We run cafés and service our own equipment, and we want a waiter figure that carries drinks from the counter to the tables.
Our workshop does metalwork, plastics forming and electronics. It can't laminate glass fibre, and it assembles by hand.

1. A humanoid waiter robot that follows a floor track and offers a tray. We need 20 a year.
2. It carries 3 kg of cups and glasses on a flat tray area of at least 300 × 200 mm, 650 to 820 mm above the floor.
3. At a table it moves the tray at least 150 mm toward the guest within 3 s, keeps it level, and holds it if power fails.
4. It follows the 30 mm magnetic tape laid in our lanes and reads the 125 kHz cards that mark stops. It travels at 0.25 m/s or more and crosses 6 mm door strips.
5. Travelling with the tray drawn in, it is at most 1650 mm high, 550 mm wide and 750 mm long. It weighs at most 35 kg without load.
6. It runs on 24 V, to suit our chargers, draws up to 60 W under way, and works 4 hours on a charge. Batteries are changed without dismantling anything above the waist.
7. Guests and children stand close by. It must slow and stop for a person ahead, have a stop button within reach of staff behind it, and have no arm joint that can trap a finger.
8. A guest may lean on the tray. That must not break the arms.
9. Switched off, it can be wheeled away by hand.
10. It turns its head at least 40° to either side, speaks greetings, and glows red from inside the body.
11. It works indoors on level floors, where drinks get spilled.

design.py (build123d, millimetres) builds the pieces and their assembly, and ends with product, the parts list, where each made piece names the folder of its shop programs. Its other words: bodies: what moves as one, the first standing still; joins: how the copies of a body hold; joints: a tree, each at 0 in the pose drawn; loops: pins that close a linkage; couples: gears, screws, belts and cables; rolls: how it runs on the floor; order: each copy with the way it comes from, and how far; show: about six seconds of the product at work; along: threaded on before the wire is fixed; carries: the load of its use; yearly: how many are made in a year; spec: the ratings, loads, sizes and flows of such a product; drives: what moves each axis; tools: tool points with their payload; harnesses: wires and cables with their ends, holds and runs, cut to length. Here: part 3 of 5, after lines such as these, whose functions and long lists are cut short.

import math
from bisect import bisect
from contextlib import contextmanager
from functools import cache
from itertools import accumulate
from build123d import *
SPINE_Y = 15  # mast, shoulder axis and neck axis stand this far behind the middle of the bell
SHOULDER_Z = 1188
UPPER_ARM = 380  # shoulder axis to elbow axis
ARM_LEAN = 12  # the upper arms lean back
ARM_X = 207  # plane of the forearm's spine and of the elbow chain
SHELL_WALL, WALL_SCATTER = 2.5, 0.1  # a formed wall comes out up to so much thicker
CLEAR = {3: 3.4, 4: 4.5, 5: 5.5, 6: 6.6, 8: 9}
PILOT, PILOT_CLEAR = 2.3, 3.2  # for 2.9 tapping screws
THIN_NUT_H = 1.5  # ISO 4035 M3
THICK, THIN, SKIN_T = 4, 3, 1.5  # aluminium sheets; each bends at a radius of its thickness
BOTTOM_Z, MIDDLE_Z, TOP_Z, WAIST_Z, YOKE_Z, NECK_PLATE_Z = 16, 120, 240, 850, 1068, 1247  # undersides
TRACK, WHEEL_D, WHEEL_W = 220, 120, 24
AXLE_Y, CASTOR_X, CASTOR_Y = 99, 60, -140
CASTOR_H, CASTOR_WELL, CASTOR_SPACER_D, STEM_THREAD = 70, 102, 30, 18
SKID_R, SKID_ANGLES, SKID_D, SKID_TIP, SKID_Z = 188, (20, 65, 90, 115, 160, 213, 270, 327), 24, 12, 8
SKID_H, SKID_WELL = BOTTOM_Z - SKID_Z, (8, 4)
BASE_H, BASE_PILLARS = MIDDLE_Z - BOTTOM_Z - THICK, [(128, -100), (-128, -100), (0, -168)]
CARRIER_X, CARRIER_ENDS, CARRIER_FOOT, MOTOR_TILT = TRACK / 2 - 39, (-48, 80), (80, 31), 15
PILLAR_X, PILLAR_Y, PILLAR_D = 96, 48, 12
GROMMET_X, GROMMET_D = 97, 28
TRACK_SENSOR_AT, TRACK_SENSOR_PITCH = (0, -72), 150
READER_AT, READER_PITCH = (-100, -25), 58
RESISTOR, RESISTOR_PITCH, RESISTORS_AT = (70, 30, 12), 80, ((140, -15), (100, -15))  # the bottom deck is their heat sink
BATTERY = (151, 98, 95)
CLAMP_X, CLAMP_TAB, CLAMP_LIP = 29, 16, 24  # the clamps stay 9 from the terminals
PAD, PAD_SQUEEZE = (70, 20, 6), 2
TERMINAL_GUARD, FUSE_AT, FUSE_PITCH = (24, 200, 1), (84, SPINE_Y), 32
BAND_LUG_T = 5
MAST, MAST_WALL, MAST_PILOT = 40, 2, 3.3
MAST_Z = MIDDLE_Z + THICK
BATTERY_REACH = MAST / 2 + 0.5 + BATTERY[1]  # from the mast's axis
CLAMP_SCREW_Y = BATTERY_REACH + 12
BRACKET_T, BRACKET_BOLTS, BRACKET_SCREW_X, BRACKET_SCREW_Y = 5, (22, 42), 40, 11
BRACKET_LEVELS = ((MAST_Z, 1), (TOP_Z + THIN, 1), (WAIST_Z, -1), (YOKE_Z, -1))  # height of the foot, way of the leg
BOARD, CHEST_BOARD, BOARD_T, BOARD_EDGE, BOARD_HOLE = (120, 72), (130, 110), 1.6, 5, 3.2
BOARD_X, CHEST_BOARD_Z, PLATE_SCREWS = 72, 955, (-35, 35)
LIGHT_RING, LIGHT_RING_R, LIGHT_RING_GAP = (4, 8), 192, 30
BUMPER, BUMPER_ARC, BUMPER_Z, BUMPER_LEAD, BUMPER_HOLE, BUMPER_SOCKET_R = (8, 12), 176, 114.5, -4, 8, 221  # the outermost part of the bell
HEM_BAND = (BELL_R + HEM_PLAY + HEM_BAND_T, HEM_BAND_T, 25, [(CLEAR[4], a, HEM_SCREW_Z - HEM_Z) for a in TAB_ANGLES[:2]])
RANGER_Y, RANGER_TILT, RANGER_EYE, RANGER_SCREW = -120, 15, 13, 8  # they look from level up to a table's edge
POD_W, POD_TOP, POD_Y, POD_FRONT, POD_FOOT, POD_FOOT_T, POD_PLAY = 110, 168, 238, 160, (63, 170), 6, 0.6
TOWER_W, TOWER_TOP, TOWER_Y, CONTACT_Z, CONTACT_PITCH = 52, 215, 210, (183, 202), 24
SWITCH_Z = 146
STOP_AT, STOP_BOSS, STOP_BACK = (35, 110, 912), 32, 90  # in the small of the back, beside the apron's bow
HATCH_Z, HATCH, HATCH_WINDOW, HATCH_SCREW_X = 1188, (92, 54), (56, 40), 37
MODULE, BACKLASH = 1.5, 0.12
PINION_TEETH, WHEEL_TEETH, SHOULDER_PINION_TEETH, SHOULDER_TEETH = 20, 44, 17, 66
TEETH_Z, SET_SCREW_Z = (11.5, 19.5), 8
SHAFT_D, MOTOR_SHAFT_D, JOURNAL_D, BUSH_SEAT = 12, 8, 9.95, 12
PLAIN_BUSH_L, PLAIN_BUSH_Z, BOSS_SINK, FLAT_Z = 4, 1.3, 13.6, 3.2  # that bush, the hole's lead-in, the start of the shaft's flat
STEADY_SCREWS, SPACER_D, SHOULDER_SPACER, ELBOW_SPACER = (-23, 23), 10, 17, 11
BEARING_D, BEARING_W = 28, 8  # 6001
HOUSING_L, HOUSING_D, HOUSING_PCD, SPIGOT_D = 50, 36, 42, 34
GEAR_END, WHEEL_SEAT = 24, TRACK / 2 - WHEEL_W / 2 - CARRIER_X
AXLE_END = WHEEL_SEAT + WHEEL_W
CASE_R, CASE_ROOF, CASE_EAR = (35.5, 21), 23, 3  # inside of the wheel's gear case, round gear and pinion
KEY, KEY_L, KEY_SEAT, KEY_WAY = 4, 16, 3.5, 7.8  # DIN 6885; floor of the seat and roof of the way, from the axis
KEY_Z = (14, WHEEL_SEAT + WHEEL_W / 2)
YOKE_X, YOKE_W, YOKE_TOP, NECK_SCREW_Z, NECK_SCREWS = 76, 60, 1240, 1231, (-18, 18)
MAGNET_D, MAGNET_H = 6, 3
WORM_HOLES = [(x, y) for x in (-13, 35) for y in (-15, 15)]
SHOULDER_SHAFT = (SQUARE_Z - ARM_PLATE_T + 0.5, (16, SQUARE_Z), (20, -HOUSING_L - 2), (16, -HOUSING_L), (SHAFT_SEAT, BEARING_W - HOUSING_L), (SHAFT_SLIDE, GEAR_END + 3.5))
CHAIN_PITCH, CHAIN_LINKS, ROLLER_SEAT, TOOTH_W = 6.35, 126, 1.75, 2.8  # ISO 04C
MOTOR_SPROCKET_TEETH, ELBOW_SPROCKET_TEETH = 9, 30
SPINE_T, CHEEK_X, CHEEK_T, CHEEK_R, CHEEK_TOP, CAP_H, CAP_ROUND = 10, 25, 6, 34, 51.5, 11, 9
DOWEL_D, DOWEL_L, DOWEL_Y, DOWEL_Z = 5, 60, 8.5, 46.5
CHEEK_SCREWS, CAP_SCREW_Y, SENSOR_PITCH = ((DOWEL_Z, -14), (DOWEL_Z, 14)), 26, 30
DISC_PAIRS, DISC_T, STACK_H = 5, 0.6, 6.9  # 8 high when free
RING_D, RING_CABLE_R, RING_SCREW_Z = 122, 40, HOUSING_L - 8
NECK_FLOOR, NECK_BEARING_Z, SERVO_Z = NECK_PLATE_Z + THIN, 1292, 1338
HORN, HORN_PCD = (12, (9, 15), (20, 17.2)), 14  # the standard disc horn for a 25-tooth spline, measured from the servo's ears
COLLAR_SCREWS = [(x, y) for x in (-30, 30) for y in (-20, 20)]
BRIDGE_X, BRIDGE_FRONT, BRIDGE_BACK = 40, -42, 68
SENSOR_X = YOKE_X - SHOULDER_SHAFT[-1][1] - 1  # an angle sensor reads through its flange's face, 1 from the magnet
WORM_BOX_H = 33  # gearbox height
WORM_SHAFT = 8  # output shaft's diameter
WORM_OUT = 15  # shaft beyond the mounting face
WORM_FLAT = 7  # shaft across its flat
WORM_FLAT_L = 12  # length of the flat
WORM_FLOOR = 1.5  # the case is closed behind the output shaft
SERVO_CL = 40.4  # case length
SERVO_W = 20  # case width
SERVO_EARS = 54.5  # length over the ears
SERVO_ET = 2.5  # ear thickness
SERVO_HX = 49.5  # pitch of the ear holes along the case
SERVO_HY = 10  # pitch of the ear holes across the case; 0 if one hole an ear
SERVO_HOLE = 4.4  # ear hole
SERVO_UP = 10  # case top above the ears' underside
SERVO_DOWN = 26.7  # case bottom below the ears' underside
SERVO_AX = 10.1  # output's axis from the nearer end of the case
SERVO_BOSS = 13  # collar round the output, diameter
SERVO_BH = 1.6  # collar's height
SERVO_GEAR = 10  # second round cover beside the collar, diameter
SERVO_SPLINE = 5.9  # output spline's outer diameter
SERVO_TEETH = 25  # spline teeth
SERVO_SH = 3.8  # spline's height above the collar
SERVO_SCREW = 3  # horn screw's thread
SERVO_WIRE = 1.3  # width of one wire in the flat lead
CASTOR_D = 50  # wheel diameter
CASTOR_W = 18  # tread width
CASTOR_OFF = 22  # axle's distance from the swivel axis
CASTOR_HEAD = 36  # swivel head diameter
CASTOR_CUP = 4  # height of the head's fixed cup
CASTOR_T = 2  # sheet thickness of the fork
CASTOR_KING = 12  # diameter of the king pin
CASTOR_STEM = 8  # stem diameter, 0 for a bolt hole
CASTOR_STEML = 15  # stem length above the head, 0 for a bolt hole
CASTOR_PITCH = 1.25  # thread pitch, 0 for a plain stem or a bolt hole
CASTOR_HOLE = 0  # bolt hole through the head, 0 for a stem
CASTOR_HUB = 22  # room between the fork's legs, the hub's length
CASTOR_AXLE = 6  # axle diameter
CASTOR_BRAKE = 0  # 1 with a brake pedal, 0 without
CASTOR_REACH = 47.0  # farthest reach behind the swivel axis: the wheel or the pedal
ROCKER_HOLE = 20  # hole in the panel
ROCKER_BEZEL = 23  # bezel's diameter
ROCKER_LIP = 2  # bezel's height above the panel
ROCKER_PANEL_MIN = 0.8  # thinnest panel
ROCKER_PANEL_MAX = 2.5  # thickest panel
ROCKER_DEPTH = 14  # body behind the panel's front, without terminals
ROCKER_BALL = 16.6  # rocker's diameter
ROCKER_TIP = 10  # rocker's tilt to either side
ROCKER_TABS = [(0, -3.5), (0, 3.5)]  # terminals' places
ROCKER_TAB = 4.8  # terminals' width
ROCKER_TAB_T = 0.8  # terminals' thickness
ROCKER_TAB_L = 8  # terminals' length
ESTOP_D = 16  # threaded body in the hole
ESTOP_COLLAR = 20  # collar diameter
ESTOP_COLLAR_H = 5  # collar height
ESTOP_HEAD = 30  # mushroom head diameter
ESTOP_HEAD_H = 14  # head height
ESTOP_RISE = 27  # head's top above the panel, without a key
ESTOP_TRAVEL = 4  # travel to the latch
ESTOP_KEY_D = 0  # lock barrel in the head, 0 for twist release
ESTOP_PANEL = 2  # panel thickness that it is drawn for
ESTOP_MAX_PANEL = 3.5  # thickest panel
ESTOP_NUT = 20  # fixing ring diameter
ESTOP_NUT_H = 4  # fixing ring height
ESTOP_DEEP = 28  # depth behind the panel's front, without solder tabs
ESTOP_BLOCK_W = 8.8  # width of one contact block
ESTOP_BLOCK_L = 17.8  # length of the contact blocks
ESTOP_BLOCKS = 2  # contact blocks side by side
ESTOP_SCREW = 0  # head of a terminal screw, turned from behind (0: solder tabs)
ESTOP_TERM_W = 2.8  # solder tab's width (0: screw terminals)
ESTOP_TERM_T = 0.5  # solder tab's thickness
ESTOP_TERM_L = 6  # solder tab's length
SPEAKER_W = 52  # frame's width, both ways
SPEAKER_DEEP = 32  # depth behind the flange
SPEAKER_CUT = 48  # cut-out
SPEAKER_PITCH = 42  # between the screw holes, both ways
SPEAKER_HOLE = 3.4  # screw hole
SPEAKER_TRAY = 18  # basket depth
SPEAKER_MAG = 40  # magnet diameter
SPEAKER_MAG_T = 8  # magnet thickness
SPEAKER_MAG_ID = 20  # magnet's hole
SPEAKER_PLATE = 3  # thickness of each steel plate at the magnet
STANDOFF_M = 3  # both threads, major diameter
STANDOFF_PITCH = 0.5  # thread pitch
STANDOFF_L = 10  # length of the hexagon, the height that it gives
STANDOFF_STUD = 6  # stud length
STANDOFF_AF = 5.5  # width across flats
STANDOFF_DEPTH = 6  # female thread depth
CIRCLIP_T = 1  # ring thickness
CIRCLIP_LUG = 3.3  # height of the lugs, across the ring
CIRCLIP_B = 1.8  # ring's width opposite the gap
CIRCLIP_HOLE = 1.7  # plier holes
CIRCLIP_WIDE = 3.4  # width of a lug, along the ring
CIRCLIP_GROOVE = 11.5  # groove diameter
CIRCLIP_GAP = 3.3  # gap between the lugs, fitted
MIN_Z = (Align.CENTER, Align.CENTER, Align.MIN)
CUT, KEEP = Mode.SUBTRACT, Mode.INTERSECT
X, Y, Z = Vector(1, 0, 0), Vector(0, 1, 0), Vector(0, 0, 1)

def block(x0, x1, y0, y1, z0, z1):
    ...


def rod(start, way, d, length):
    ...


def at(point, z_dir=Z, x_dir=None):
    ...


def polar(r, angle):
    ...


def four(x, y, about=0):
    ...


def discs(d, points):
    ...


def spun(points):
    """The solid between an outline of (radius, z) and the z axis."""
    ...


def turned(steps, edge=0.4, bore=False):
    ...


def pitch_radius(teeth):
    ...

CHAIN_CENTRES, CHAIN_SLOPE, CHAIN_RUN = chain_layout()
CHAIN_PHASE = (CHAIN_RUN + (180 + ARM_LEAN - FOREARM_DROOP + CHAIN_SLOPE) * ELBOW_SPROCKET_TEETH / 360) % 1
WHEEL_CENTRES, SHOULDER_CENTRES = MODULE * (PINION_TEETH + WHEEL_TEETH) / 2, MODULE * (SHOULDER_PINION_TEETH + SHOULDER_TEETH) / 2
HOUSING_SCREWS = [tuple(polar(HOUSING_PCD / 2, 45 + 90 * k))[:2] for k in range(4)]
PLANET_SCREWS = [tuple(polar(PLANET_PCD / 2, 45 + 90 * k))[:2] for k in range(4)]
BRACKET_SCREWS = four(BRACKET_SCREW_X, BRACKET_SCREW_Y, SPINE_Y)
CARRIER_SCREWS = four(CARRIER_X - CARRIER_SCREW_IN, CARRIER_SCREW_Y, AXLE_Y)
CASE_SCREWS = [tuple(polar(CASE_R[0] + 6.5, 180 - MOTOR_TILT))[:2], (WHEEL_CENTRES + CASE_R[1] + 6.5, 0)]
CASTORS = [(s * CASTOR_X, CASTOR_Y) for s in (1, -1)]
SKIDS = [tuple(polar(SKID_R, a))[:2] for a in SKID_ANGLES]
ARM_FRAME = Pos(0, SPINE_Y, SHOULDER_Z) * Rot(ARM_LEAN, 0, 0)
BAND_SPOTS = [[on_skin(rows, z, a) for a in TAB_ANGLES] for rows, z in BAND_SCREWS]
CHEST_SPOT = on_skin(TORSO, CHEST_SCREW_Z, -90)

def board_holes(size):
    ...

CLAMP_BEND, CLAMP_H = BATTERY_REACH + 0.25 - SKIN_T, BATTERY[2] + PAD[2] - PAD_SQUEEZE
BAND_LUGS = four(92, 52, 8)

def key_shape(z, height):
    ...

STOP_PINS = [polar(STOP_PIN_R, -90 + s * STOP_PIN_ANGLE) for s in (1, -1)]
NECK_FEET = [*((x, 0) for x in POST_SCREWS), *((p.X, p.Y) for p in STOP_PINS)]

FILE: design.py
def make_worm_shaft():
    with BuildPart() as shaft:
        with Locations((0, 0, (WORM_OUT - WORM_BOX_H + WORM_FLOOR) / 2)):
            Cylinder(WORM_SHAFT / 2, WORM_OUT + WORM_BOX_H - WORM_FLOOR)
        chamfer(shaft.edges().filter_by(GeomType.CIRCLE), 0.4)
        with Locations((WORM_FLAT, 0, WORM_OUT - WORM_FLAT_L / 2)):
            Box(WORM_SHAFT, WORM_SHAFT, WORM_FLAT_L, mode=Mode.SUBTRACT)
    return shaft.part


def make_servo_case():
    mid = SERVO_AX - SERVO_CL / 2
    with BuildPart() as case:
        with Locations((mid, 0, (SERVO_UP - SERVO_DOWN) / 2)):
            Box(SERVO_CL, SERVO_W, SERVO_UP + SERVO_DOWN)
        fillet(case.edges().filter_by(Axis.Z), SERVO_W * 0.05)
        for z in (SERVO_UP - 0.28 * (SERVO_UP + SERVO_DOWN) * 0.5, 0.25 * SERVO_UP - 0.75 * SERVO_DOWN):  # seams between lid, middle and floor
            with BuildSketch(Plane.XY.offset(z)):
                with Locations((mid, 0)):
                    Rectangle(SERVO_CL + 1, SERVO_W + 1)
                    Rectangle(SERVO_CL - 0.5, SERVO_W - 0.5, mode=Mode.SUBTRACT)
            extrude(amount=0.25, mode=Mode.SUBTRACT)
        with BuildSketch():
            with Locations((mid, 0)):
                RectangleRounded(SERVO_EARS, SERVO_W, SERVO_W * 0.08)
                with Locations(*[(x, y) for x in (-SERVO_HX / 2, SERVO_HX / 2) for y in (-SERVO_HY / 2, SERVO_HY / 2)]):
                    Circle(SERVO_HOLE / 2, mode=Mode.SUBTRACT)
        extrude(amount=SERVO_ET)
        with Locations((0, 0, SERVO_UP + SERVO_BH / 2)):
            Cylinder(SERVO_BOSS / 2, SERVO_BH)
        with Locations((-SERVO_BOSS / 2 - SERVO_GEAR * 0.15, 0, SERVO_UP + SERVO_BH / 2)):
            Cylinder(SERVO_GEAR / 2, SERVO_BH)
        with Locations((0, 0, SERVO_UP + SERVO_BH)):
            Hole(SERVO_SPLINE / 2 + 0.2, 2)
        with Locations((SERVO_AX, 0, 4 - SERVO_DOWN)):
            Box(3, 3 * SERVO_WIRE + 0.6, SERVO_WIRE + 0.6, mode=Mode.SUBTRACT)  # where the lead comes out
    return case.part


def make_servo_output():
    low, top = SERVO_UP + SERVO_BH - 2, SERVO_UP + SERVO_BH + SERVO_SH
    with BuildPart() as output:
        with Locations((0, 0, (low + top) / 2)):
            Cylinder(SERVO_SPLINE / 2, top - low)
        with Locations((0, 0, top - SERVO_SH / 2 + 0.2)):
            with PolarLocations(SERVO_SPLINE / 2, SERVO_TEETH):
                Box(0.1 * SERVO_SPLINE, 1.3 * SERVO_SPLINE / SERVO_TEETH, SERVO_SH - 0.4, mode=Mode.SUBTRACT)  # between the teeth
        with Locations((0, 0, top)):
            Hole(SERVO_SCREW / 2, SERVO_SH + 1)
    return output.part


def make_servo_lead():
    with BuildPart() as lead:  # the first 10 mm of about 250
        with Locations(*[Location((SERVO_AX + 4.2, k * SERVO_WIRE * 0.98, 4 - SERVO_DOWN), (0, 90, 0)) for k in (-1, 0, 1)]):
            Cylinder(SERVO_WIRE / 2, 11.2)
    return lead.part


def make_castor_head():
    down = (Align.CENTER, Align.CENTER, Align.MAX)
    with BuildPart() as head:
        Cylinder(CASTOR_HEAD / 2, CASTOR_CUP, align=down)
        fillet(head.edges().sort_by(Axis.Z)[-1], CASTOR_CUP * 0.5)
        Cylinder(CASTOR_KING / 2, CASTOR_CUP + CASTOR_T + 2.4, align=down)
        with Locations((0, 0, -CASTOR_CUP - CASTOR_T - 0.4)):
            Cylinder(CASTOR_KING / 2 + 2.5, 2, align=down)  # the king pin's riveted end, under the fork
        if CASTOR_HOLE:
            Cylinder(CASTOR_HOLE / 2, 3 * CASTOR_H, mode=Mode.SUBTRACT)
        else:
            Cylinder(CASTOR_STEM / 2, CASTOR_STEML, align=(Align.CENTER, Align.CENTER, Align.MIN))
            chamfer(head.edges().sort_by(Axis.Z)[-1], 1)
            if not CASTOR_PITCH:  # groove of the spring ring
                with Locations((0, 0, CASTOR_STEML * 0.7)):
                    Torus(CASTOR_STEM / 2 + 0.4, 1, mode=Mode.SUBTRACT)
    return head.part


def make_castor_fork():
    top = -CASTOR_CUP - 0.2
    axle = CASTOR_D / 2 - CASTOR_H
    with BuildPart() as fork:
        with BuildSketch(Plane.XY.offset(top)):
            Circle(CASTOR_HEAD / 2)
            Rectangle(CASTOR_HEAD * 0.7, CASTOR_HUB + 2 * CASTOR_T)
        extrude(amount=-CASTOR_T)
        for s in (-1, 1):  # the legs trail back to the axle
            with BuildSketch(Plane.XZ.offset(s * (CASTOR_HUB + CASTOR_T) / 2)):
                with Locations((0, top - CASTOR_T / 2)):
                    Rectangle(CASTOR_HEAD * 0.7, CASTOR_T)
                with Locations((CASTOR_OFF, axle)):
                    Circle(CASTOR_AXLE * 1.3)
                make_hull()
            extrude(amount=CASTOR_T / 2, both=True)
        if CASTOR_BRAKE:  # the pedal lies over the wheel, drawn released
            with BuildSketch(Plane.XZ):
                with Locations((CASTOR_OFF, axle)):
                    Circle(CASTOR_D / 2 + 4.5)
                    Circle(CASTOR_D / 2 + 2, mode=Mode.SUBTRACT)
                    with Locations((0, CASTOR_D / 2)):
                        Rectangle(CASTOR_D * 0.54, CASTOR_D * 0.3, mode=Mode.INTERSECT)
                with Locations((CASTOR_REACH, axle + CASTOR_D * 0.42 + 1.5)):
                    Rectangle(CASTOR_REACH - CASTOR_OFF - CASTOR_D * 0.25, 3, align=(Align.MAX, Align.MIN))
            extrude(amount=CASTOR_HUB / 2, both=True)
        with Locations(Location((CASTOR_OFF, 0, axle), (90, 0, 0))):
            Cylinder(CASTOR_AXLE / 2, CASTOR_HUB + 2 * CASTOR_T)
            Cylinder(CASTOR_AXLE * 0.85, CASTOR_HUB + 2 * CASTOR_T + CASTOR_AXLE * 0.8)  # axle heads
            Cylinder(CASTOR_AXLE * 0.85, CASTOR_HUB, mode=Mode.SUBTRACT)
            Cylinder(CASTOR_AXLE / 2, CASTOR_HUB)
        Cylinder(CASTOR_KING / 2 + 0.1, 2 * (CASTOR_CUP + CASTOR_T + 0.2), mode=Mode.SUBTRACT)
    return fork.part


def make_castor_wheel():
    with BuildPart() as wheel:
        with Locations(Location((CASTOR_OFF, 0, CASTOR_D / 2 - CASTOR_H), (90, 0, 0))):
            Cylinder(CASTOR_D / 2, CASTOR_W)
            fillet(wheel.edges().filter_by(GeomType.CIRCLE), CASTOR_W * 0.2)
            Cylinder(CASTOR_D * 0.37, CASTOR_W, mode=Mode.SUBTRACT)
            Cylinder(CASTOR_D * 0.37, CASTOR_W * 0.5)  # the wheel's web, set in from the tread
            Cylinder(CASTOR_AXLE * 1.15, CASTOR_HUB - 0.4)
            Cylinder(CASTOR_AXLE / 2 + 0.1, CASTOR_HUB, mode=Mode.SUBTRACT)
    return wheel.part


def make_rocker_body():
    r, down = ROCKER_HOLE / 2 - 0.15, (Align.CENTER, Align.CENTER, Align.MAX)
    with BuildPart() as body:
        Cylinder(ROCKER_BEZEL / 2, ROCKER_LIP, align=(Align.CENTER, Align.CENTER, Align.MIN))
        fillet(body.edges().group_by(Axis.Z)[-1], ROCKER_LIP / 2)
        Cylinder(r, ROCKER_DEPTH, align=down)
        with BuildSketch(Plane.XZ):
            for s in (-1, 1):
                with BuildLine():
                    Polyline((s * (r - 1), -ROCKER_PANEL_MIN), (s * (r + 0.15), -ROCKER_PANEL_MIN), (s * (r + 0.9), -ROCKER_PANEL_MAX - 0.4), (s * (r - 0.2), -ROCKER_DEPTH + 1), (s * (r - 1), -ROCKER_DEPTH + 1), close=True)
                make_face()
        extrude(amount=2.5, both=True)  # sprung wings: their slope grips the hole's back edge at any panel thickness
        Sphere(ROCKER_BALL / 2 + 0.2, mode=Mode.SUBTRACT)  # the seat that the rocker tips in
        with Locations(*[(x, y, 0.5 - ROCKER_DEPTH) for x, y in ROCKER_TABS]):
            Box(ROCKER_TAB, ROCKER_TAB_T, ROCKER_TAB_L + 0.5, align=down)
        with Locations(*[Location((x, y, 3 - ROCKER_DEPTH - ROCKER_TAB_L), (90, 0, 0)) for x, y in ROCKER_TABS]):
            Cylinder(ROCKER_TAB / 6, 2, mode=Mode.SUBTRACT)
    return body.part

def make_rocker_rocker():
    r, up = ROCKER_BALL / 2, ROCKER_LIP - 0.2
    with BuildPart() as rocker:
        with Locations(Location((0, 0, 0), (ROCKER_TIP, 0, 0))):
            Sphere(r)  # a ball cut to a rocker, so that it tips in its seat without a gap
            with Locations((0, 0, -r / 2)):
                Box(2 * r, 2 * r, r, align=(Align.CENTER, Align.CENTER, Align.MAX), mode=Mode.SUBTRACT)
            for side, align in ((1, Align.MIN), (-1, Align.MAX)):
                with Locations(Location((0, 0, up), (side * ROCKER_TIP, 0, 0))):
                    Box(3 * r, 3 * r, 2 * r, align=(Align.CENTER, align, Align.MIN), mode=Mode.SUBTRACT)
            with Locations(Location((0, 0, up), (ROCKER_TIP, 0, 0))):
                with Locations((0, r / 2, 0)):
                    Box(r / 12, r / 3, 0.4, mode=Mode.SUBTRACT)  # I
            with Locations(Location((0, 0, up), (-ROCKER_TIP, 0, 0))):
                with Locations((0, -r / 2, 0)):
                    Torus(r / 6, r / 24, mode=Mode.SUBTRACT)  # O
    return rocker.part


def make_estop_body():
    with BuildPart() as body:
        Cylinder(ESTOP_COLLAR / 2, ESTOP_COLLAR_H, align=(Align.CENTER, Align.CENTER, Align.MIN))
        fillet(body.edges().group_by(Axis.Z)[-1], 1.2)
        Cylinder(ESTOP_D / 2, ESTOP_MAX_PANEL + ESTOP_NUT_H + 2, rotation=(180, 0, 0), align=(Align.CENTER, Align.CENTER, Align.MIN))
        with Locations((0, 0, ESTOP_COLLAR_H)):
            Cylinder(0.41 * ESTOP_D + 0.15, 2 * ESTOP_TRAVEL + 2, mode=Mode.SUBTRACT)  # the head's stem slides here
    return body.part


def make_estop_head():
    with BuildPart() as head:
        with Locations((0, 0, ESTOP_RISE - ESTOP_HEAD_H / 2)):
            Cylinder(ESTOP_HEAD / 2, ESTOP_HEAD_H)
        fillet(head.edges().group_by(Axis.Z)[-1], 0.5 * ESTOP_HEAD_H)
        fillet(head.edges().group_by(Axis.Z)[0], 1.5)
        with Locations((0, 0, ESTOP_COLLAR_H - 0.8)):
            Cylinder(0.41 * ESTOP_D, ESTOP_RISE - ESTOP_COLLAR_H - 2, align=(Align.CENTER, Align.CENTER, Align.MIN))
        if ESTOP_KEY_D:
            with Locations((0, 0, ESTOP_RISE - 1)):
                Cylinder(ESTOP_KEY_D / 2, 5, align=(Align.CENTER, Align.CENTER, Align.MIN))
            with Locations((0, 0, ESTOP_RISE + 4)):
                Box(2, 0.55 * ESTOP_KEY_D, 6, mode=Mode.SUBTRACT)  # keyway
        else:
            with BuildSketch(Plane.XY.offset(ESTOP_RISE)):  # arrows that show the way to turn
                for a in (0, 120, 240):
                    SlotArc(CenterArc((0, 0), 0.19 * ESTOP_HEAD, a, 60), 0.035 * ESTOP_HEAD)
                    with Locations(Location((0.19 * ESTOP_HEAD * math.cos(math.radians(a)), 0.19 * ESTOP_HEAD * math.sin(math.radians(a)), 0), (0, 0, a + 30))):
                        RegularPolygon(0.07 * ESTOP_HEAD, 3)
            extrude(amount=-0.7, mode=Mode.SUBTRACT)
    return head.part


def make_estop_nut():
    with BuildPart() as nut:
        with Locations((0, 0, -ESTOP_PANEL - ESTOP_NUT_H / 2)):
            Cylinder(ESTOP_NUT / 2, ESTOP_NUT_H)
            with PolarLocations(ESTOP_NUT / 2, 12):
                Cylinder(0.05 * ESTOP_NUT, ESTOP_NUT_H, mode=Mode.SUBTRACT)
            Cylinder(ESTOP_D / 2, ESTOP_NUT_H, mode=Mode.SUBTRACT)
    return nut.part


def make_estop_contacts():
    top = -ESTOP_MAX_PANEL - ESTOP_NUT_H - 2
    with BuildPart() as contacts:
        with Locations((0, 0, top - 3)):
            Box(ESTOP_COLLAR, ESTOP_COLLAR, 6)  # coupling on the body's end
        fillet(contacts.edges().filter_by(Axis.Z), 2)
        with Locations((0, 0, (top - 6 - ESTOP_DEEP) / 2)):
            with GridLocations(ESTOP_BLOCK_W, 0, ESTOP_BLOCKS, 1):
                Box(ESTOP_BLOCK_W - 0.3, ESTOP_BLOCK_L, ESTOP_DEEP + top - 6)
        if ESTOP_SCREW:
            with GridLocations(ESTOP_BLOCK_W, ESTOP_BLOCK_L, ESTOP_BLOCKS, 2):
                with Locations((0, 0, 8 - ESTOP_DEEP)):
                    Box(4.5, 12, 4.5, mode=Mode.SUBTRACT)  # the wire goes in at the block's end
            with GridLocations(ESTOP_BLOCK_W, ESTOP_BLOCK_L - 10, ESTOP_BLOCKS, 2):
                with Locations((0, 0, -ESTOP_DEEP)):
                    Cylinder(ESTOP_SCREW / 2 + 0.5, 6, mode=Mode.SUBTRACT)
                with Locations((0, 0, 2.2 - ESTOP_DEEP)):
                    Cylinder(ESTOP_SCREW / 2, 2.4)  # terminal screw, sunk
                with Locations((0, 0, 1 - ESTOP_DEEP)):
                    Box(ESTOP_SCREW, 1, 1.6, mode=Mode.SUBTRACT)
        else:
            with Locations((0, 0, -ESTOP_DEEP - ESTOP_TERM_L / 2)):
                with GridLocations(ESTOP_BLOCK_W, ESTOP_BLOCK_L - 1.6 * ESTOP_TERM_W, ESTOP_BLOCKS, 2):
                    Box(ESTOP_TERM_W, ESTOP_TERM_T, ESTOP_TERM_L)
    return contacts.part


def make_speaker_frame():
    a, b = SPEAKER_CUT / 2 - 1.5, min(SPEAKER_MAG / 2 + 3, SPEAKER_CUT / 2 - 2)
    with BuildPart() as frame:
        with BuildSketch(Plane.XZ):  # 0.8 mm sheet, pressed to a bowl
            with BuildLine():
                Polyline((0, -SPEAKER_TRAY), (b, -SPEAKER_TRAY), (a + 0.9, 0), (a + 0.9, 0.8), (a, 0.8), (b - 0.9, -SPEAKER_TRAY + 0.8), (0, -SPEAKER_TRAY + 0.8), close=True)
            make_face()
        revolve(axis=Axis.Z)
        with PolarLocations((a + b) / 2, 4):
            with Locations((0, 0, -SPEAKER_TRAY * 0.48)):
                Box(12, SPEAKER_CUT * 0.42, SPEAKER_TRAY * 0.5, mode=Mode.SUBTRACT)  # windows behind the cone
        with BuildSketch():
            with BuildSketch(mode=Mode.PRIVATE) as rounds:
                Circle(SPEAKER_W / 2)
                with GridLocations(SPEAKER_PITCH, SPEAKER_PITCH, 2, 2):
                    Circle(SPEAKER_HOLE)
            make_hull(rounds.sketch.edges())
            Circle(a, mode=Mode.SUBTRACT)
            with GridLocations(SPEAKER_PITCH, SPEAKER_PITCH, 2, 2):
                Circle(SPEAKER_HOLE / 2, mode=Mode.SUBTRACT)
        extrude(amount=0.8)
        with Locations((0, 0, -SPEAKER_TRAY), (0, 0, -SPEAKER_TRAY - SPEAKER_PLATE - SPEAKER_MAG_T)):
            Cylinder(SPEAKER_MAG / 2 - 1, SPEAKER_PLATE, align=(Align.CENTER, Align.CENTER, Align.MAX))
        with Locations((0, 0, -SPEAKER_TRAY)):
            Cylinder(SPEAKER_MAG_ID / 2 - 2, SPEAKER_DEEP - SPEAKER_TRAY, align=(Align.CENTER, Align.CENTER, Align.MAX))  # the pole
    return frame.part


def make_speaker_magnet():
    with BuildPart() as magnet:
        with Locations((0, 0, -SPEAKER_TRAY - SPEAKER_PLATE)):
            Cylinder(SPEAKER_MAG / 2, SPEAKER_MAG_T, align=(Align.CENTER, Align.CENTER, Align.MAX))
            Cylinder(SPEAKER_MAG_ID / 2, SPEAKER_MAG_T, align=(Align.CENTER, Align.CENTER, Align.MAX), mode=Mode.SUBTRACT)
        chamfer(magnet.edges().filter_by(GeomType.CIRCLE), 0.5)
    return magnet.part


def make_speaker_cone():
    a, c, low, roll = SPEAKER_CUT / 2 - 1.5, SPEAKER_MAG_ID / 2 - 1.4, -SPEAKER_TRAY + 2.5, 0.08 * SPEAKER_W
    with BuildPart() as cone:
        with BuildSketch(Plane.XZ):  # edge, half-round roll, cone and dust cap: one curve drawn twice, 0.4 mm apart
            with BuildLine():
                for z in (0.8, 1.2):
                    Line((a + 1.5, z), (a - 0.5, z))
                    ThreePointArc((a - 0.5, z), (a - 0.5 - roll / 2, z + 0.35 * roll), (a - 0.5 - roll, z))
                    Line((a - 0.5 - roll, z), (c, low + z))
                    ThreePointArc((c, low + z), (c / 2, low + z + 0.26 * c), (0, low + z + 0.35 * c))
                Line((a + 1.5, 0.8), (a + 1.5, 1.2))
                Line((0, low + 0.35 * c + 0.8), (0, low + 0.35 * c + 1.2))
            make_face()
        revolve(axis=Axis.Z)
        with BuildSketch(Plane.XY.offset(0.8)):  # the card ring that holds the edge down
            Circle(SPEAKER_W / 2 - 0.5)
            Circle(a + 0.5, mode=Mode.SUBTRACT)
            with GridLocations(SPEAKER_PITCH, SPEAKER_PITCH, 2, 2):
                Circle(SPEAKER_HOLE, mode=Mode.SUBTRACT)
        extrude(amount=1.2)
    return cone.part


def make_speaker_terminals():
    inner = SPEAKER_MAG / 2 - 0.9
    long = min(SPEAKER_CUT / 2 - 0.8, SPEAKER_MAG / 2 + 8) - inner  # so that the tags pass the cut-out
    with BuildPart() as terminals:
        with Locations((0, -inner, -SPEAKER_TRAY)):
            Box(10, 2.8, 1, align=(Align.CENTER, Align.MAX, Align.MAX))  # fibre board under the bowl's floor
        with Locations((-3, -inner, -SPEAKER_TRAY - 1), (3, -inner, -SPEAKER_TRAY - 1)):
            Box(2.4, long, 0.5, align=(Align.CENTER, Align.MAX, Align.MAX))
    return terminals.part


def make_standoff_standoff():
    up, down = (Align.CENTER, Align.CENTER, Align.MIN), (Align.CENTER, Align.CENTER, Align.MAX)
    with BuildPart() as standoff:
        Cylinder(0.59 * STANDOFF_AF, STANDOFF_L, align=up)
        chamfer(standoff.edges().filter_by(GeomType.CIRCLE), 0.08 * STANDOFF_AF)  # turned ends, which cut the hexagon's corners
        with BuildSketch():
            RegularPolygon(STANDOFF_AF / 2, 6, major_radius=False, rotation=30)
        extrude(amount=STANDOFF_L, mode=Mode.INTERSECT)
        with Locations((0, 0, STANDOFF_L)):
            Cylinder(STANDOFF_M / 2, STANDOFF_DEPTH, align=down, mode=Mode.SUBTRACT)  # female thread, at its major diameter
        Cylinder(STANDOFF_M / 2 - 0.65 * STANDOFF_PITCH, 1.5 * STANDOFF_PITCH, align=down)  # undercut
        with Locations((0, 0, -1.5 * STANDOFF_PITCH)):
            Cylinder(STANDOFF_M / 2, STANDOFF_STUD - 1.5 * STANDOFF_PITCH, align=down)  # stud
        chamfer(standoff.edges().group_by(Axis.Z)[0], 0.6 * STANDOFF_PITCH)
    return standoff.part


def make_circlip_ring():
    inner = CIRCLIP_GROOVE / 2  # it sits on the groove's floor
    across = CIRCLIP_GAP / 2 + CIRCLIP_WIDE / 2  # from the middle to a plier hole
    with BuildPart() as ring:
        with BuildSketch() as flat:
            with Locations((0, 0.2 * CIRCLIP_B)):
                Circle(inner + 0.8 * CIRCLIP_B)  # off centre: the ring thins towards its lugs
            with Locations((-across, -0.6 * inner), (across, -0.6 * inner)):
                Rectangle(CIRCLIP_WIDE, inner + CIRCLIP_LUG, align=(Align.CENTER, Align.MAX))
            Circle(inner + CIRCLIP_LUG, mode=Mode.INTERSECT)
            Circle(inner, mode=Mode.SUBTRACT)
            Rectangle(CIRCLIP_GAP, inner + 2 * CIRCLIP_LUG, align=(Align.CENTER, Align.MAX), mode=Mode.SUBTRACT)
            fillet(flat.vertices(), 0.15 * CIRCLIP_B)
            down = math.sqrt((inner + CIRCLIP_LUG - CIRCLIP_HOLE) ** 2 - across**2)
            with Locations((-across, -down), (across, -down)):
                Circle(CIRCLIP_HOLE / 2, mode=Mode.SUBTRACT)  # for the pliers
        extrude(amount=CIRCLIP_T)
    return ring.part


# ---------------------------------------------------------------- bought units
def make_chain():
    """The motor's sprocket lies at the origin, the elbow's at +x."""
    n1, n2 = MOTOR_SPROCKET_TEETH, ELBOW_SPROCKET_TEETH
    r1, r2, far, wrap = pitch_radius(n1), pitch_radius(n2), X * CHAIN_CENTRES, n2 * (0.5 + CHAIN_SLOPE / 180)

    def pin(s):
        if s < CHAIN_RUN:
            return polar(r1, 90 + CHAIN_SLOPE) + polar(s * CHAIN_PITCH, CHAIN_SLOPE)
        if s < CHAIN_RUN + wrap:
            return far + polar(r2, 90 + CHAIN_SLOPE - (s - CHAIN_RUN) * 360 / n2)
        if s < 2 * CHAIN_RUN + wrap:
            return far + polar(r2, -90 - CHAIN_SLOPE) + polar((s - CHAIN_RUN - wrap) * CHAIN_PITCH, 180 - CHAIN_SLOPE)
        return polar(r1, -90 - CHAIN_SLOPE - (s - 2 * CHAIN_RUN - wrap) * 360 / n1)

    pins = [pin(k + CHAIN_PHASE) for k in range(CHAIN_LINKS)]
    edges = [[p + Z.cross(pins[(k + 1) % CHAIN_LINKS] - pins[k - 1]).normalized() * 3 * s for k, p in enumerate(pins)] for s in (1, -1)]
    plates = Face(Wire.make_polygon(edges[0]), [Wire.make_polygon(edges[1])])  # the link plates as two bands
    with BuildPart() as chain:
        add([*(Solid.extrude(Pos(0, 0, s * 1.55) * plates, Z * s * 2.2) for s in (1, -1)), *(rod(p - Z * 1.55, Z, 3.3, 3.1) for p in pins)])
    return chain.part


def sleeve(outer, bore, z0, z1):
    with BuildPart() as ring:
        add(rod((0, 0, z0), Z, outer, z1 - z0))
        if bore:
            Hole(bore / 2)
    return ring.part


def bored(steps, bore, edge=0.3):
    with BuildPart() as part:
        add(turned(steps, edge))
        Hole(bore / 2)
    return part.part


def make_bearing_inner_ring():
    with BuildPart() as ring:
        Cylinder(8.55, BEARING_W, align=MIN_Z)
        add(turned((0, (SHAFT_D, BEARING_W)), 0.3, bore=True), mode=CUT)
    return ring.part


def make_wheel_centre():
    with BuildPart() as centre:
        Cylinder(WHEEL_D / 2 - 10, WHEEL_W, align=MIN_Z)
        add([sleeve(WHEEL_D - 30, 30, z, z + 8) for z in (0, WHEEL_W - 8)], mode=CUT)
        Hole(SHAFT_D / 2)
        add(block(0, KEY_WAY, -KEY / 2, KEY / 2, 0, WHEEL_W), mode=CUT)
        with PolarLocations(30, 5):
            Hole(9)
    return centre.part


def make_tyre():
    return bored((0, (WHEEL_D, WHEEL_W)), WHEEL_D - 20, 2.5)


BATTERY_TAB = (58, 24, BATTERY[2] + 4)  # tip of a 6.3 tab; both point to +x


def make_battery():
    with BuildPart() as battery:
        Box(*BATTERY, align=MIN_Z)
        chamfer(battery.edges(), 1.5)
        x, y, z = BATTERY_TAB
        for s in (y, -y):
            add([block(x - 12, x - 8, s - 4, s + 4, z - 5, z + 1), block(x - 8, x, s - 3.15, s + 3.15, z - 0.4, z + 0.4)])
    return battery.part


def eared_case(size, pitch, ear=3):
    """A sensor's case on a flange with two screw holes along x."""
    with BuildPart() as case:
        with BuildSketch():
            SlotCenterToCenter(pitch, 8)
            add(discs(CLEAR[3], [(-pitch / 2, 0), (pitch / 2, 0)]), mode=CUT)
        extrude(amount=ear)
        with BuildSketch():
            RectangleRounded(size[0], size[1], 2)
        extrude(amount=size[2])
    return case.part


def make_track_sensor():
    return eared_case((140, 22, 16), TRACK_SENSOR_PITCH)


def make_card_reader():
    return eared_case((48, 36, 10), READER_PITCH)


def make_brake_resistor():
    return eared_case(RESISTOR, RESISTOR_PITCH)


def make_angle_sensor():
    return eared_case((22, 18, 6.5), SENSOR_PITCH)


def make_fuse_holder():
    return eared_case((22, 12, 20), FUSE_PITCH)


def make_servo_horn():
    spline = make_servo_output()
    with BuildPart() as horn:
        add(turned(HORN, 0.2))
        add(spline, mode=CUT)
        add([rod((0, 0, 0), Z, 3.2, HORN[-1][1]), *(rod(polar(HORN_PCD / 2, 90 * k), Z, 3, HORN[-1][1]) for k in range(4))], mode=CUT)
    return horn.part


def make_rangefinder():
    with BuildPart() as sensor:
        add([block(-12, 12, -23, 23, -1.6, 0), block(-6, 6, 16, 23, -6.6, -1.6)])
        add([rod((0, s * RANGER_EYE, 0), Z, 16, 12) for s in (1, -1)])
        add([*(rod((0, s * RANGER_EYE, 11), Z, 13, 1) for s in (1, -1)), *(rod((s * RANGER_SCREW, 0, 0), -Z, PILOT_CLEAR, 2) for s in (1, -1))], mode=CUT)
    return sensor.part


def make_camera():
    with BuildPart() as camera:
        add(turned((-2, (8, 0), (14, 22))))
    return camera.part


def ring_segment(r, width, height, start, arc, corner):
    with BuildPart() as strip:
        with BuildSketch(Plane.XZ.rotated((0, 0, start))):
            with Locations((r, 0)):
                RectangleRounded(width, height, corner)
        revolve(axis=Axis.Z, revolution_arc=arc)
    return strip.part


def make_light_ring():
    return ring_segment(LIGHT_RING_R, *LIGHT_RING, 90 + LIGHT_RING_GAP, 360 - 2 * LIGHT_RING_GAP, 1)


def make_bumper():
    edge = ring_segment(HEM_BAND[0] + BUMPER[0] / 2, *BUMPER, -90 - BUMPER_ARC / 2, BUMPER_ARC, 2)
    with BuildPart() as bumper:
        add([edge, rod(polar(BUMPER_SOCKET_R, BUMPER_LEAD), polar(1, BUMPER_LEAD), BUMPER_HOLE - 0.5, 10)])
    return bumper.part


def make_light_bar():
    with BuildPart() as bar:
        Box(150, 12, 2, align=MIN_Z)
        with Locations((0, 0, 2)), GridLocations(16, 0, 9, 1):
            Box(5, 5, 1.6, align=MIN_Z)
    return bar.part


def make_tie_mount():
    with BuildPart() as mount:
        Box(13, 13, 1, align=MIN_Z)
        Box(7, 5, 4, align=MIN_Z)
        add(block(-2, 2, -3, 3, 1, 2.7), mode=CUT)
    return mount.part


def make_deck_grommet():
    return bored((-2, (GROMMET_D + 3, 0), (GROMMET_D, THICK), (GROMMET_D + 3, THICK + 2)), GROMMET_D - 6)


def make_battery_pad():
    with BuildPart() as pad:
        Box(*PAD, align=MIN_Z)
    return pad.part


def make_key():
    with BuildPart() as key:
        add(key_shape(0, KEY))
    return key.part


def make_cup():
    with BuildPart() as cup:
        with Locations(at((27, 0, 36), Y)):
            Torus(13, 2.5)
        add(spun([(19, 0), (22, 6), (24, 40), (29, 66)]))
        add(spun([(19, 6), (21.5, 40), (26.5, 66)]), mode=CUT)
    return cup.part


def make_saucer():
    with BuildPart() as saucer:
        add(spun([(28, 0), (46, 5), (58, 12), (58, 14)]))
        add(spun([(24, 4), (44, 8), (56, 14)]), mode=CUT)
    return saucer.part


def make_water_glass():
    with BuildPart() as glass:
        Cone(17, 22, 62, align=MIN_Z)
        add(spun([(15.5, 9), (20.5, 62)]), mode=CUT)
    return glass.part


HEADS = {"ISO4762": {3: (5.5, 3), 4: (7, 4), 5: (8.5, 5), 6: (10, 6), 8: (13, 8)}, "ISO7380": {3: (5.7, 1.65), 4: (7.6, 2.2), 5: (9.5, 2.75), 6: (10.5, 3.3), 8: (14, 4.4)},
         "ISO4017": {3: (6.3, 2)}, "ISO10642": {4: (8.96, 0)}, "ISO4026": {4: (4, 0)}, "TAPPING": {2.9: (5.5, 2.4), 4.2: (8, 3.4)}}


def make_screw(standard, d, length):
    wide, high = HEADS[standard][d]
    tip = [(0.3, -length), (d / 2, 0.8 * d - length)] if standard == "TAPPING" else [(0.39 * d, -length), (d / 2, 0.11 * d - length)]
    head = {"ISO4762": [(d / 2, 0), (wide / 2, 0), (wide / 2, 0.9 * high), (0.45 * wide, high)],
            "ISO7380": [(d / 2, 0), (wide / 2, 0), (wide / 2, 0.15 * high), (0.42 * wide, 0.55 * high), (0.24 * wide, high)],
            "ISO4017": [(d / 2, 0)],
            "TAPPING": [(d / 2, 0), (wide / 2, 0), (wide / 2, 0.58 * high), (0.33 * wide, high)],
            "ISO10642": [(d / 2, (d - wide) / 2), (wide / 2, 0)], "ISO4026": [(d / 2, 0)]}[standard]
    with BuildPart() as screw:
        add(spun(tip + head))
        if standard == "ISO4017":
            with BuildSketch():
                RegularPolygon(wide / 2, 6)
            extrude(amount=high)
            return screw.part
        with BuildSketch(Plane.XY.offset(high)):
            if standard == "TAPPING":
                Rectangle(d, 0.7)
                Rectangle(0.7, d)
            else:
                RegularPolygon({"ISO4762": 0.46, "ISO4026": 0.29}.get(standard, 0.36) * d, 6)
        extrude(amount=-0.4 * d, mode=CUT)
    return screw.part


def make_disc_spring():
    """A stack of nested pairs that face each other in turn. As fitted it presses with 870 N; 0.1 of bedding costs 8% of that."""
    pitch = STACK_H / DISC_PAIRS
    pair = [(2.1, pitch - 2 * DISC_T), (5.5, 0), (6, 0), (6, 2 * DISC_T), (3.5, pitch), (2.1, pitch)]
    with BuildPart() as spring:
        with BuildSketch(Plane.XZ):
            for k in range(DISC_PAIRS):
                Polygon(*([(r, (k + 1) * pitch - z) for r, z in pair[::-1]] if k % 2 else [(r, k * pitch + z) for r, z in pair]), align=None)
        revolve(axis=Axis.Z)
    return spring.part


def make_dowel():
    with BuildPart() as dowel:
        add(turned((0, (DOWEL_D, DOWEL_L))))
    return dowel.part


def make_thin_nut():
    with BuildPart() as nut:
        with BuildSketch():
            RegularPolygon(2.75, 6, major_radius=False)
            Circle(1.5, mode=CUT)
        extrude(amount=THIN_NUT_H)
    return nut.part


def make_lock_nut(d):
    flats, hexagon, high = {4: (7, 3.2, 5), 6: (10, 5.2, 7)}[d]
    with BuildPart() as nut:
        with BuildSketch():
            RegularPolygon(flats / 2, 6, major_radius=False)
        extrude(amount=hexagon)
        Cylinder(0.45 * flats, high, align=MIN_Z)
        Hole(d / 2)
    return nut.part


# ---------------------------------------------------------------- where each copy stands, in the order of assembly
PLACES, BODIES, JOINS, ORDER, SCREWS, HOLDS = {}, {"base": []}, [], [[]], {}, {}
JOINTS, COUPLES, DRIVES, WHEELS = [], [], [], []
SIDES = {"left": 1, "right": -1}
HERE = Location()
SCREW_NAMES = {"ISO4017": "Hexagon screw", "ISO4762": "Cap screw", "ISO7380": "Button screw", "ISO10642": "Countersunk screw", "ISO4026": "Set screw", "TAPPING": "Tapping screw"}


def xyz(v):
    return [round(c, 4) for c in Vector(v)]


def point(place, *p):
    return (place * Pos(*p)).position


def axis(place, way=Z):
    return point(place, *way) - place.position


def stand(piece, place, on="base"):
    PLACES.setdefault(piece, []).append(place)
    BODIES.setdefault(on, []).append(name := f"{piece}-{len(PLACES[piece])}")
    return name


def step(copies, way, travel):
    """way: the side that they come from, a list of moves from their place outward, or how they are fitted in place."""
    if isinstance(way, Vector):
        how = {"from": xyz(way), "travel": travel}
    elif isinstance(way, list):
        how = {"path": [xyz(move) for move in way]}
    else:
        how = {"in_place": way} if way else {}
    ORDER[-1].append({"put": copies, **how})


def put(piece, place=HERE, on="base", way=None, travel=80, **joins):
    step([name := stand(piece, place, on)], way, travel)
    JOINS.extend([name, other, how] for how, other in joins.items())
    return name


def put_unit(way, travel, *parts):
    step(names := [stand(*part) for part in parts], way, travel)
    return names


def screws(standard, d, length, frame, points, way=Z, on="base"):
    """Screws at these points of a frame, their heads toward way. Those in tapped metal of frame and drives are set with thread locker."""
    size = f"{'' if standard == 'TAPPING' else 'M'}{d}x{length}"
    SCREWS[piece := f"{SCREW_NAMES[standard]} {size}"] = (standard, d, length, f"{standard} {size}")
    return put_unit(axis(frame, way), length + 8, *[(piece, frame * at(p, way), on) for p in points])


def level(points, z):
    return [(x, y, z) for x, y in points]


@contextmanager
def group(name, way, travel):
    ORDER.append([])
    yield
    steps = ORDER.pop()
    ORDER[-1].append({"group": name, "steps": steps})
    step(["@" + name], way, travel)


def joint(name, on, moves, origin, way, span=None, kind="hinge", **more):
    JOINTS.append({"name": name, "type": kind, "on": on, "moves": moves, "at": xyz(origin), "axis": xyz(way), **({"range": span} if span else {}), **more})


def fit_bearing(place, way, housing, fixed, turning, how="press"):
    outer, inner = put_unit(way, 30, ("Bearing outer ring", place, fixed), ("Bearing inner ring", place, turning))
    JOINS.append([outer, housing, how])
    return inner


def wheel_motor(seat, fixed):
    """The encoder's socket lies away from the axle, beyond the end of the other carrier."""
    return [(piece, seat * Rot(0, 0, 90), fixed) for piece in ("Wheel motor gearbox", "Wheel motor")]


def worm_motor(seat, fixed):
    return [(piece, seat * Rot(0, 0, 180), fixed) for piece in ("Worm motor gearbox", "Worm motor", "Worm motor tags")]


def fit_steady(name, seat, way, on):
    """The bearing beyond a worm motor's shaft. It finds its place on the journal before its screws are tightened."""
    with group(name + " steady", way, 20):
        steady = put("Shaft steady", seat, on)
        put("Flanged bush", seat * Rot(180, 0, 0), on, -axis(seat), 20, press=steady)


def screw_steady(seat, length, on):
    screws("ISO7380", 4, length, seat, [(x, 0, THICK) for x in STEADY_SCREWS], on=on)


def fit_spur_stage(name, frame, fixed, output, shaft, gears, motor, turn=0):
    """Bearing housing, shaft, gear motor and gears on a plate. Gives the shaft and the motor's two parts."""
    (pinion, few), (gear, teeth) = gears.items()
    out, seat, spindle, rotor = axis(frame), frame * Pos(MODULE * (few + teeth) / 2, 0), frame * Rot(0, 0, turn), name + " pinion"
    with group(name + " bearings", -out, 60):
        housing = put("Bearing housing", frame, fixed)
        near = fit_bearing(frame * Pos(0, 0, THICK - BEARING_W), out, housing, fixed, output)
    screws("ISO7380", 4, 12, frame, level(HOUSING_SCREWS, THICK), on=fixed)
    with group(name + " shaft", -out, 120):
        shaft, far = put(shaft, spindle, output), frame * Pos(0, 0, -HOUSING_L)
        _, ring = put_unit(out, 120, ("Bearing outer ring", far, fixed), ("Bearing inner ring", far, output))
    JOINS.extend([[ring, shaft, "press"], [near, shaft, "glue"]])  # retaining compound
    tooth = 360 / few
    meshed = seat * Rot(0, 0, 180 - (few // 4 + 0.5) * tooth + (-turn * teeth / few) % tooth)
    parts, holes, length = (wheel_motor, PLANET_SCREWS, 10) if motor == "Wheel motor" else (worm_motor, WORM_HOLES, 8)
    if parts is worm_motor:
        put("Plain bush", seat * Pos(0, 0, PLAIN_BUSH_Z), fixed, -out, 20, press="Shoulder yoke-1")
    gearbox, *_, driver = put_unit(-out, 60, *parts(seat, fixed), (motor + " shaft", meshed, rotor))
    screws("ISO7380", 4, length, seat, level(holes, THICK), on=fixed)
    put("Key", spindle * Pos(0, 0, KEY_Z[0]), output, [axis(spindle, X) * 5, out * 10, axis(frame, Y) * 80])
    gear = put(gear, spindle, output, out, 55)
    pinion = put(pinion, meshed, rotor, out, 30)
    if parts is wheel_motor:
        screws("ISO4026", 4, 6, meshed, [(9, 0, SET_SCREW_Z)], X, rotor)
    joint(rotor, fixed, rotor, seat.position, X)
    COUPLES.append({"follows": rotor, "drive": name, "ratio": (1 if turn else -1) * teeth / few, "between": [pinion, gear]})
    return shaft, [gearbox, driver]


def fit_wheel_unit(side, s):
    plate, wheel = at((s * CARRIER_X, AXLE_Y, WHEEL_D / 2), s * X, s * Y), side + " wheel"
    frame = plate * Rot(0, 0, MOTOR_TILT)
    joint(wheel, "base", wheel, frame.position, X)
    with group(side + " wheel unit", [Z * 21, s * X * 22, Z * 140], 0):  # its foot goes in under the other unit's motor
        put("Wheel carrier", plate)
        _, motor = fit_spur_stage(wheel, frame, "base", wheel, "Wheel axle", {"Pinion": PINION_TEETH, "Wheel gear": WHEEL_TEETH}, "Wheel motor")
        put("Gear case", frame, way=s * X)  # packed with grease
        screws("ISO7380", 3, 8, frame, level(CASE_SCREWS, THICK + CASE_EAR))
        put("Key", frame * Pos(0, 0, KEY_Z[1]), wheel, axis(frame, X), 12)
        _, tyre = put_unit(s * X, 40, *[(piece, frame * Pos(0, 0, WHEEL_SEAT), wheel) for piece in ("Wheel centre", "Tyre")])
        put("Circlip", frame * Pos(0, 0, AXLE_END + 0.05), wheel, s * X, 15)
    # geared 2.2 to 1; the driver's limit of 1.5 A gives 1.3 of the motor's 2.7 N m, and keeps the side load on its shaft under 120 N
    # the controller ramps at 0.5 m/s2, and a stop brakes a full tray at under 1.8; the robot would then pitch at 2.1
    # it creeps at 0.1 m/s in reverse, and when the rangefinders see something within 1 m; a stop then brakes at 0.7, and it would rock back at 1.7
    DRIVES.append({"joint": wheel, "by": motor, "rated": 2.7, "peak": 2.7, "speed": 270})
    WHEELS.append([wheel, tyre])


def fit_castor(side, x, y):
    frame, fork, wheel = at((x, y, CASTOR_H), Z, Y), side + " castor swivel", side + " castor wheel"
    put("Castor spacer", frame, way=-Z)
    screws("ISO7380", 8, 16, HERE, [(x, y, MAST_Z)])
    *_, tyre = put_unit(-Z, 40, ("Castor head", frame), ("Castor fork", frame, fork), ("Castor wheel", frame, wheel))
    joint(fork, "base", fork, frame.position, Z)
    joint(wheel, fork, wheel, (x, y + CASTOR_OFF, CASTOR_D / 2), X)
    WHEELS.append([wheel, tyre])


def fit_brackets(k):
    z, way = BRACKET_LEVELS[k]
    put_unit(way * Z, 40, *[("Mast bracket", at((0, SPINE_Y, z), way * Z, s * X)) for s in (1, -1)])


def screw_to_brackets(k, t):
    z, way = BRACKET_LEVELS[k]
    screws("ISO7380", 5, 10, HERE, level(BRACKET_SCREWS, z - way * t), -way * Z)


def bolt_to_mast(k):
    z, way = BRACKET_LEVELS[k]
    screws("ISO4762", 6, 60, HERE, [(MAST / 2 + BRACKET_T, SPINE_Y, z + way * h) for h in BRACKET_BOLTS], X)
    put_unit(-X, 20, *[("Lock nut M6", at((-MAST / 2 - BRACKET_T, SPINE_Y, z + way * h), -X)) for h in BRACKET_BOLTS])


def fit_board(piece, frame, size, way=Z):
    put_unit(axis(frame), 20, *[("Board standoff", frame * Pos(x, y)) for x, y in board_holes(size)])
    put(piece, frame * Pos(0, 0, STANDOFF_L), way=way)
    screws("ISO7380", 3, 6, frame, level(board_holes(size), STANDOFF_L + BOARD_T))


STOP_BUTTON, MAIN_SWITCH = at(STOP_AT, Y, X), at((0, POD_Y, SWITCH_Z), Y, X)
CONTACT_SCREWS = []


def fit_chassis():
    put("Bottom deck", Pos(0, 0, BOTTOM_Z))
    put_unit(-Z, 20, *[("Skid", Pos(x, y, SKID_Z)) for x, y in SKIDS])
    screws("ISO7380", 4, 10, HERE, level(SKIDS, SKID_Z + SKID_WELL[1]), -Z)
    for x, y in RESISTORS_AT:
        put("Brake resistor", frame := at((x, y, BOTTOM_Z + THICK), Z, Y), way=Z)
        screws("ISO7380", 3, 8, frame, [(s * RESISTOR_PITCH / 2, 0, 3) for s in (1, -1)])
    for piece, spot, pitch in (("Track sensor", TRACK_SENSOR_AT, TRACK_SENSOR_PITCH), ("Card reader", READER_AT, READER_PITCH)):
        put(piece, frame := Pos(*spot, BOTTOM_Z + THICK), way=Z)
        screws("ISO7380", 3, 8, frame, [(s * pitch / 2, 0, 3) for s in (1, -1)])
    for side, s in SIDES.items():
        fit_wheel_unit(side, s)
    screws("ISO7380", 4, 10, HERE, level(CARRIER_SCREWS, BOTTOM_Z), -Z)
    put_unit(Z, 20, *[("Base pillar", Pos(x, y, BOTTOM_Z + THICK)) for x, y in BASE_PILLARS])
    screws("ISO7380", 5, 12, HERE, level(BASE_PILLARS, BOTTOM_Z), -Z)
    with group("middle deck", Z, 150):
        deck = put("Middle deck", Pos(0, 0, MIDDLE_Z))
        put_unit(Z, 20, *[("Deck pillar", Pos(x, y, MAST_Z)) for x, y in four(PILLAR_X, PILLAR_Y)])
        screws("ISO7380", 5, 12, HERE, level(four(PILLAR_X, PILLAR_Y), MIDDLE_Z), -Z)
        fit_brackets(0)
        screw_to_brackets(0, THICK)
        for side, spot in zip(SIDES, CASTORS):
            fit_castor(side, *spot)
        for s in (1, -1):
            put("Deck grommet", Pos(s * GROMMET_X, 0, MIDDLE_Z), way=Z, travel=20, snap=deck)
    screws("ISO10642", 4, 10, HERE, level(CARRIER_SCREWS, MAST_Z))
    screws("ISO7380", 5, 12, HERE, level(BASE_PILLARS, MAST_Z))
    put("Battery tray", Pos(0, SPINE_Y, MAST_Z), way=Z, travel=140)
    put("Mast", Pos(0, SPINE_Y, MAST_Z), way=Z, travel=140)
    bolt_to_mast(0)
    put("Light ring", Pos(0, 0, MAST_Z + LIGHT_RING[1] / 2), way=Z, travel=150, glue=deck)
    with group("top deck", Z, 860):
        top = put("Top deck", Pos(0, 0, TOP_Z))
        put("Terminal guard", Pos(BATTERY_TAB[0], 0, TOP_Z - TERMINAL_GUARD[2]), way=-Z, travel=20, glue=top)
        put("Fuse holder", holder := at((*FUSE_AT, TOP_Z), -Z, Y), way=-Z, travel=30)
        screws("ISO7380", 3, 6, holder, [(s * FUSE_PITCH / 2, 0, 3) for s in (1, -1)])
        fit_brackets(1)
        screw_to_brackets(1, THIN)
    screws("ISO7380", 5, 12, HERE, level(four(PILLAR_X, PILLAR_Y), TOP_Z + THIN))
    bolt_to_mast(1)
    for piece, s in (("Power board", 1), ("Drive board", -1)):
        fit_board(piece, at((s * BOARD_X, 0, TOP_Z + THIN), Z, s * Y), BOARD)


def fit_batteries():
    for name, s in (("front", -1), ("rear", 1)):
        put("Battery", Pos(0, SPINE_Y + s * (BATTERY_REACH - BATTERY[1] / 2), MAST_Z + SKIN_T), way=[Z * 8, s * Y * 220])
        with group(name + " battery clamp", [Z * 10, s * Y * 45, Z * 150], 0):
            clamp = put("Battery clamp", frame := at((0, SPINE_Y, MAST_Z + SKIN_T + CLAMP_H), Z, s * X))
            put("Battery pad", frame * Pos(0, CLAMP_BEND - CLAMP_LIP / 2, -PAD[2]), way=-Z, travel=20, glue=clamp)
    screws("ISO7380", 4, 8, HERE, level(four(CLAMP_X, CLAMP_SCREW_Y, SPINE_Y), MAST_Z + 2 * SKIN_T))


def fit_pod():
    with group("rear pod", Y, 100):
        pod = put("Rear pod")
        put_unit(Y, 20, *[("Charging contact", at((0, TOWER_Y, z), Y, X)) for z in CONTACT_Z])
        CONTACT_SCREWS.extend(screws("ISO7380", 3, 6, HERE, [(s * CONTACT_PITCH / 2, TOWER_Y - 2.5, z) for s in (1, -1) for z in CONTACT_Z], -Y))
        switch = [stand("Main switch", MAIN_SWITCH), stand("Main switch rocker", MAIN_SWITCH, "main switch")]
        JOINS.append([switch[0], pod, "snap"])
        joint("main switch", "base", "main switch", MAIN_SWITCH.position, -X, [0, 2 * ROCKER_TIP], holds_by=switch)
    screws("ISO7380", 4, 10, HERE, [(s * POD_FOOT[0], POD_FOOT[1], MAST_Z + POD_FOOT_T) for s in (1, -1)])


NECK = Pos(0, SPINE_Y)
SHOULDER_SENSORS = [at((s * SENSOR_X, SPINE_Y, SHOULDER_Z), -s * X, Y) for s in (1, -1)]
SPEAKER = at((0, BRIDGE_BACK, HATCH_Z), Y, -X)
LIGHT_BARS = [at((0, BRIDGE_FRONT, SHOULDER_Z), -Y, X), at((0, SPINE_Y - MAST / 2, 964), -Y, Z)]


def fit_insert(spot, host):
    put("Insert", spot.offset(-SHELL_WALL - 0.4).location, way=spot.z_dir, travel=15, press=host)  # melted in by its knurl

def fit_trunk():
    with group("waist", Z, 300):
        plate = put("Waist plate", Pos(0, 0, WAIST_Z))
        put("Deck grommet", Pos(0, SPINE_Y + MAST, WAIST_Z), way=Z, travel=20, snap=plate)
        fit_brackets(2)
        screw_to_brackets(2, THICK)
    bolt_to_mast(2)
    with group("waist band", Z, 300):
        band = put("Waist band")
        for spot in BAND_SPOTS[0] + BAND_SPOTS[1]:
            fit_insert(spot, band)
        button = put_unit(Y, 50, ("Stop button body", STOP_BUTTON), ("Stop button head", STOP_BUTTON, "stop button"))
        put("Stop button nut", STOP_BUTTON, way=-Y, travel=50)
        put("Stop button contacts", STOP_BUTTON, way=-Y, travel=50)
        joint("stop button", "base", "stop button", STOP_BUTTON.position, -Y, [0, ESTOP_TRAVEL], "slide", holds_by=button)
    screws("ISO7380", 4, 10, HERE, level(BAND_LUGS, WAIST_Z + THICK + BAND_LUG_T))
    fit_brackets(3)
    bolt_to_mast(3)
    with group("shoulders", Z, 120):
        put("Shoulder yoke", Pos(0, SPINE_Y, YOKE_Z))
        for side, s in SIDES.items():
            name, arm, frame = side + " shoulder", side + " upper arm", at((s * YOKE_X, SPINE_Y, SHOULDER_Z), -s * X, -Z)
            joint(name, "base", arm, frame.position, -X, [0, 30])
            gears = {"Shoulder pinion": SHOULDER_PINION_TEETH, "Shoulder gear": SHOULDER_TEETH}
            shaft, motor = fit_spur_stage(name, frame, "base", arm, "Shoulder shaft", gears, "Worm motor", -s * ARM_LEAN)
            foot = frame * at((SHOULDER_CENTRES, 0, THICK), Z, Y)
            put_unit(-s * X, 20, *[("Shoulder spacer", foot * Pos(x, 0)) for x in STEADY_SCREWS])
            fit_steady(name, seat := foot * Pos(0, 0, SHOULDER_SPACER), -s * X, "base")
            screw_steady(seat, 25, "base")
            put("Circlip", frame * Pos(0, 0, GEAR_END + 0.05), arm, -s * X, 15)
            put("Magnet", frame * Pos(0, 0, SHOULDER_SHAFT[-1][1] - MAGNET_H), arm, -s * X, 15, glue=shaft)
            put("Shoulder ring", ring := at(frame.position, s * X, -Z), way=s * X, travel=110)
            screws("TAPPING", 2.9, 9.5, ring, [(-HOUSING_D / 2 - 9.5, 0, RING_SCREW_Z)], -X)
            # 3.5 N m at 8 rpm, 5 N m at the current limit, geared 66 to 17; the brake is the self-locking worm
            DRIVES.append({"joint": name, "by": motor, "rated": 13, "peak": 18.5, "speed": 12, "brake": True})
    screw_to_brackets(3, THICK)
    with group("neck", Z, 160):
        bridge = put("Chest bridge")
        fit_insert(CHEST_SPOT, bridge)
        HOLDS["neck"] = mount(bridge, at((BRIDGE_X - 4, 44, 1180), -X, Y), 6, leave=-Z * 90)
        for frame in SHOULDER_SENSORS:
            put("Angle sensor", frame, way=-axis(frame), travel=20)
            screws("TAPPING", 2.9, 9.5, frame, [(s * SENSOR_PITCH / 2, 0, 0) for s in (1, -1)], -Z)
        put_unit(Y, 80, *[("Speaker " + part, SPEAKER) for part in ("frame", "magnet", "cone", "terminals")])
        screws("TAPPING", 2.9, 6.5, SPEAKER, level(four(SPEAKER_PITCH / 2, SPEAKER_PITCH / 2), 0.8))
        put("Light bar", LIGHT_BARS[0], way=-Y, glue=bridge)
        put("Neck plate", NECK * Pos(0, 0, NECK_PLATE_Z), way=Z)
        put("Neck post", NECK, way=Z)
        put_unit(Z, 20, *[("Stop pin", NECK * Pos(p)) for p in STOP_PINS])
        screws("ISO4762", 4, 10, NECK, level(NECK_FEET, NECK_PLATE_Z), -Z)
        collar = put("Neck collar", NECK, way=Z, travel=100)
        screws("TAPPING", 2.9, 13, NECK, level(COLLAR_SCREWS, NECK_FLOOR + 3))
    for s in (1, -1):
        screws("ISO7380", 4, 8, NECK, [(s * (YOKE_X + THIN), y, NECK_SCREW_Z) for y in NECK_SCREWS], s * X)
    put("Light bar", LIGHT_BARS[1], way=-Y, travel=260, glue="Mast-1")
    sideways = [Y * 6, -X * 200]
    put("Board plate", frame := at((0, SPINE_Y + MAST / 2, CHEST_BOARD_Z), Y, -X), way=sideways)
    screws("TAPPING", 4.2, 9.5, frame, [(0, y, THIN) for y in PLATE_SCREWS])
    fit_board("Chest board", frame * Pos(0, 0, THIN), CHEST_BOARD, sideways)


def cheek_frame(s, out):
    return ARM_FRAME * at((s * (ARM_X + out * CHEEK_X), 0, -UPPER_ARM), s * out * X, Z)
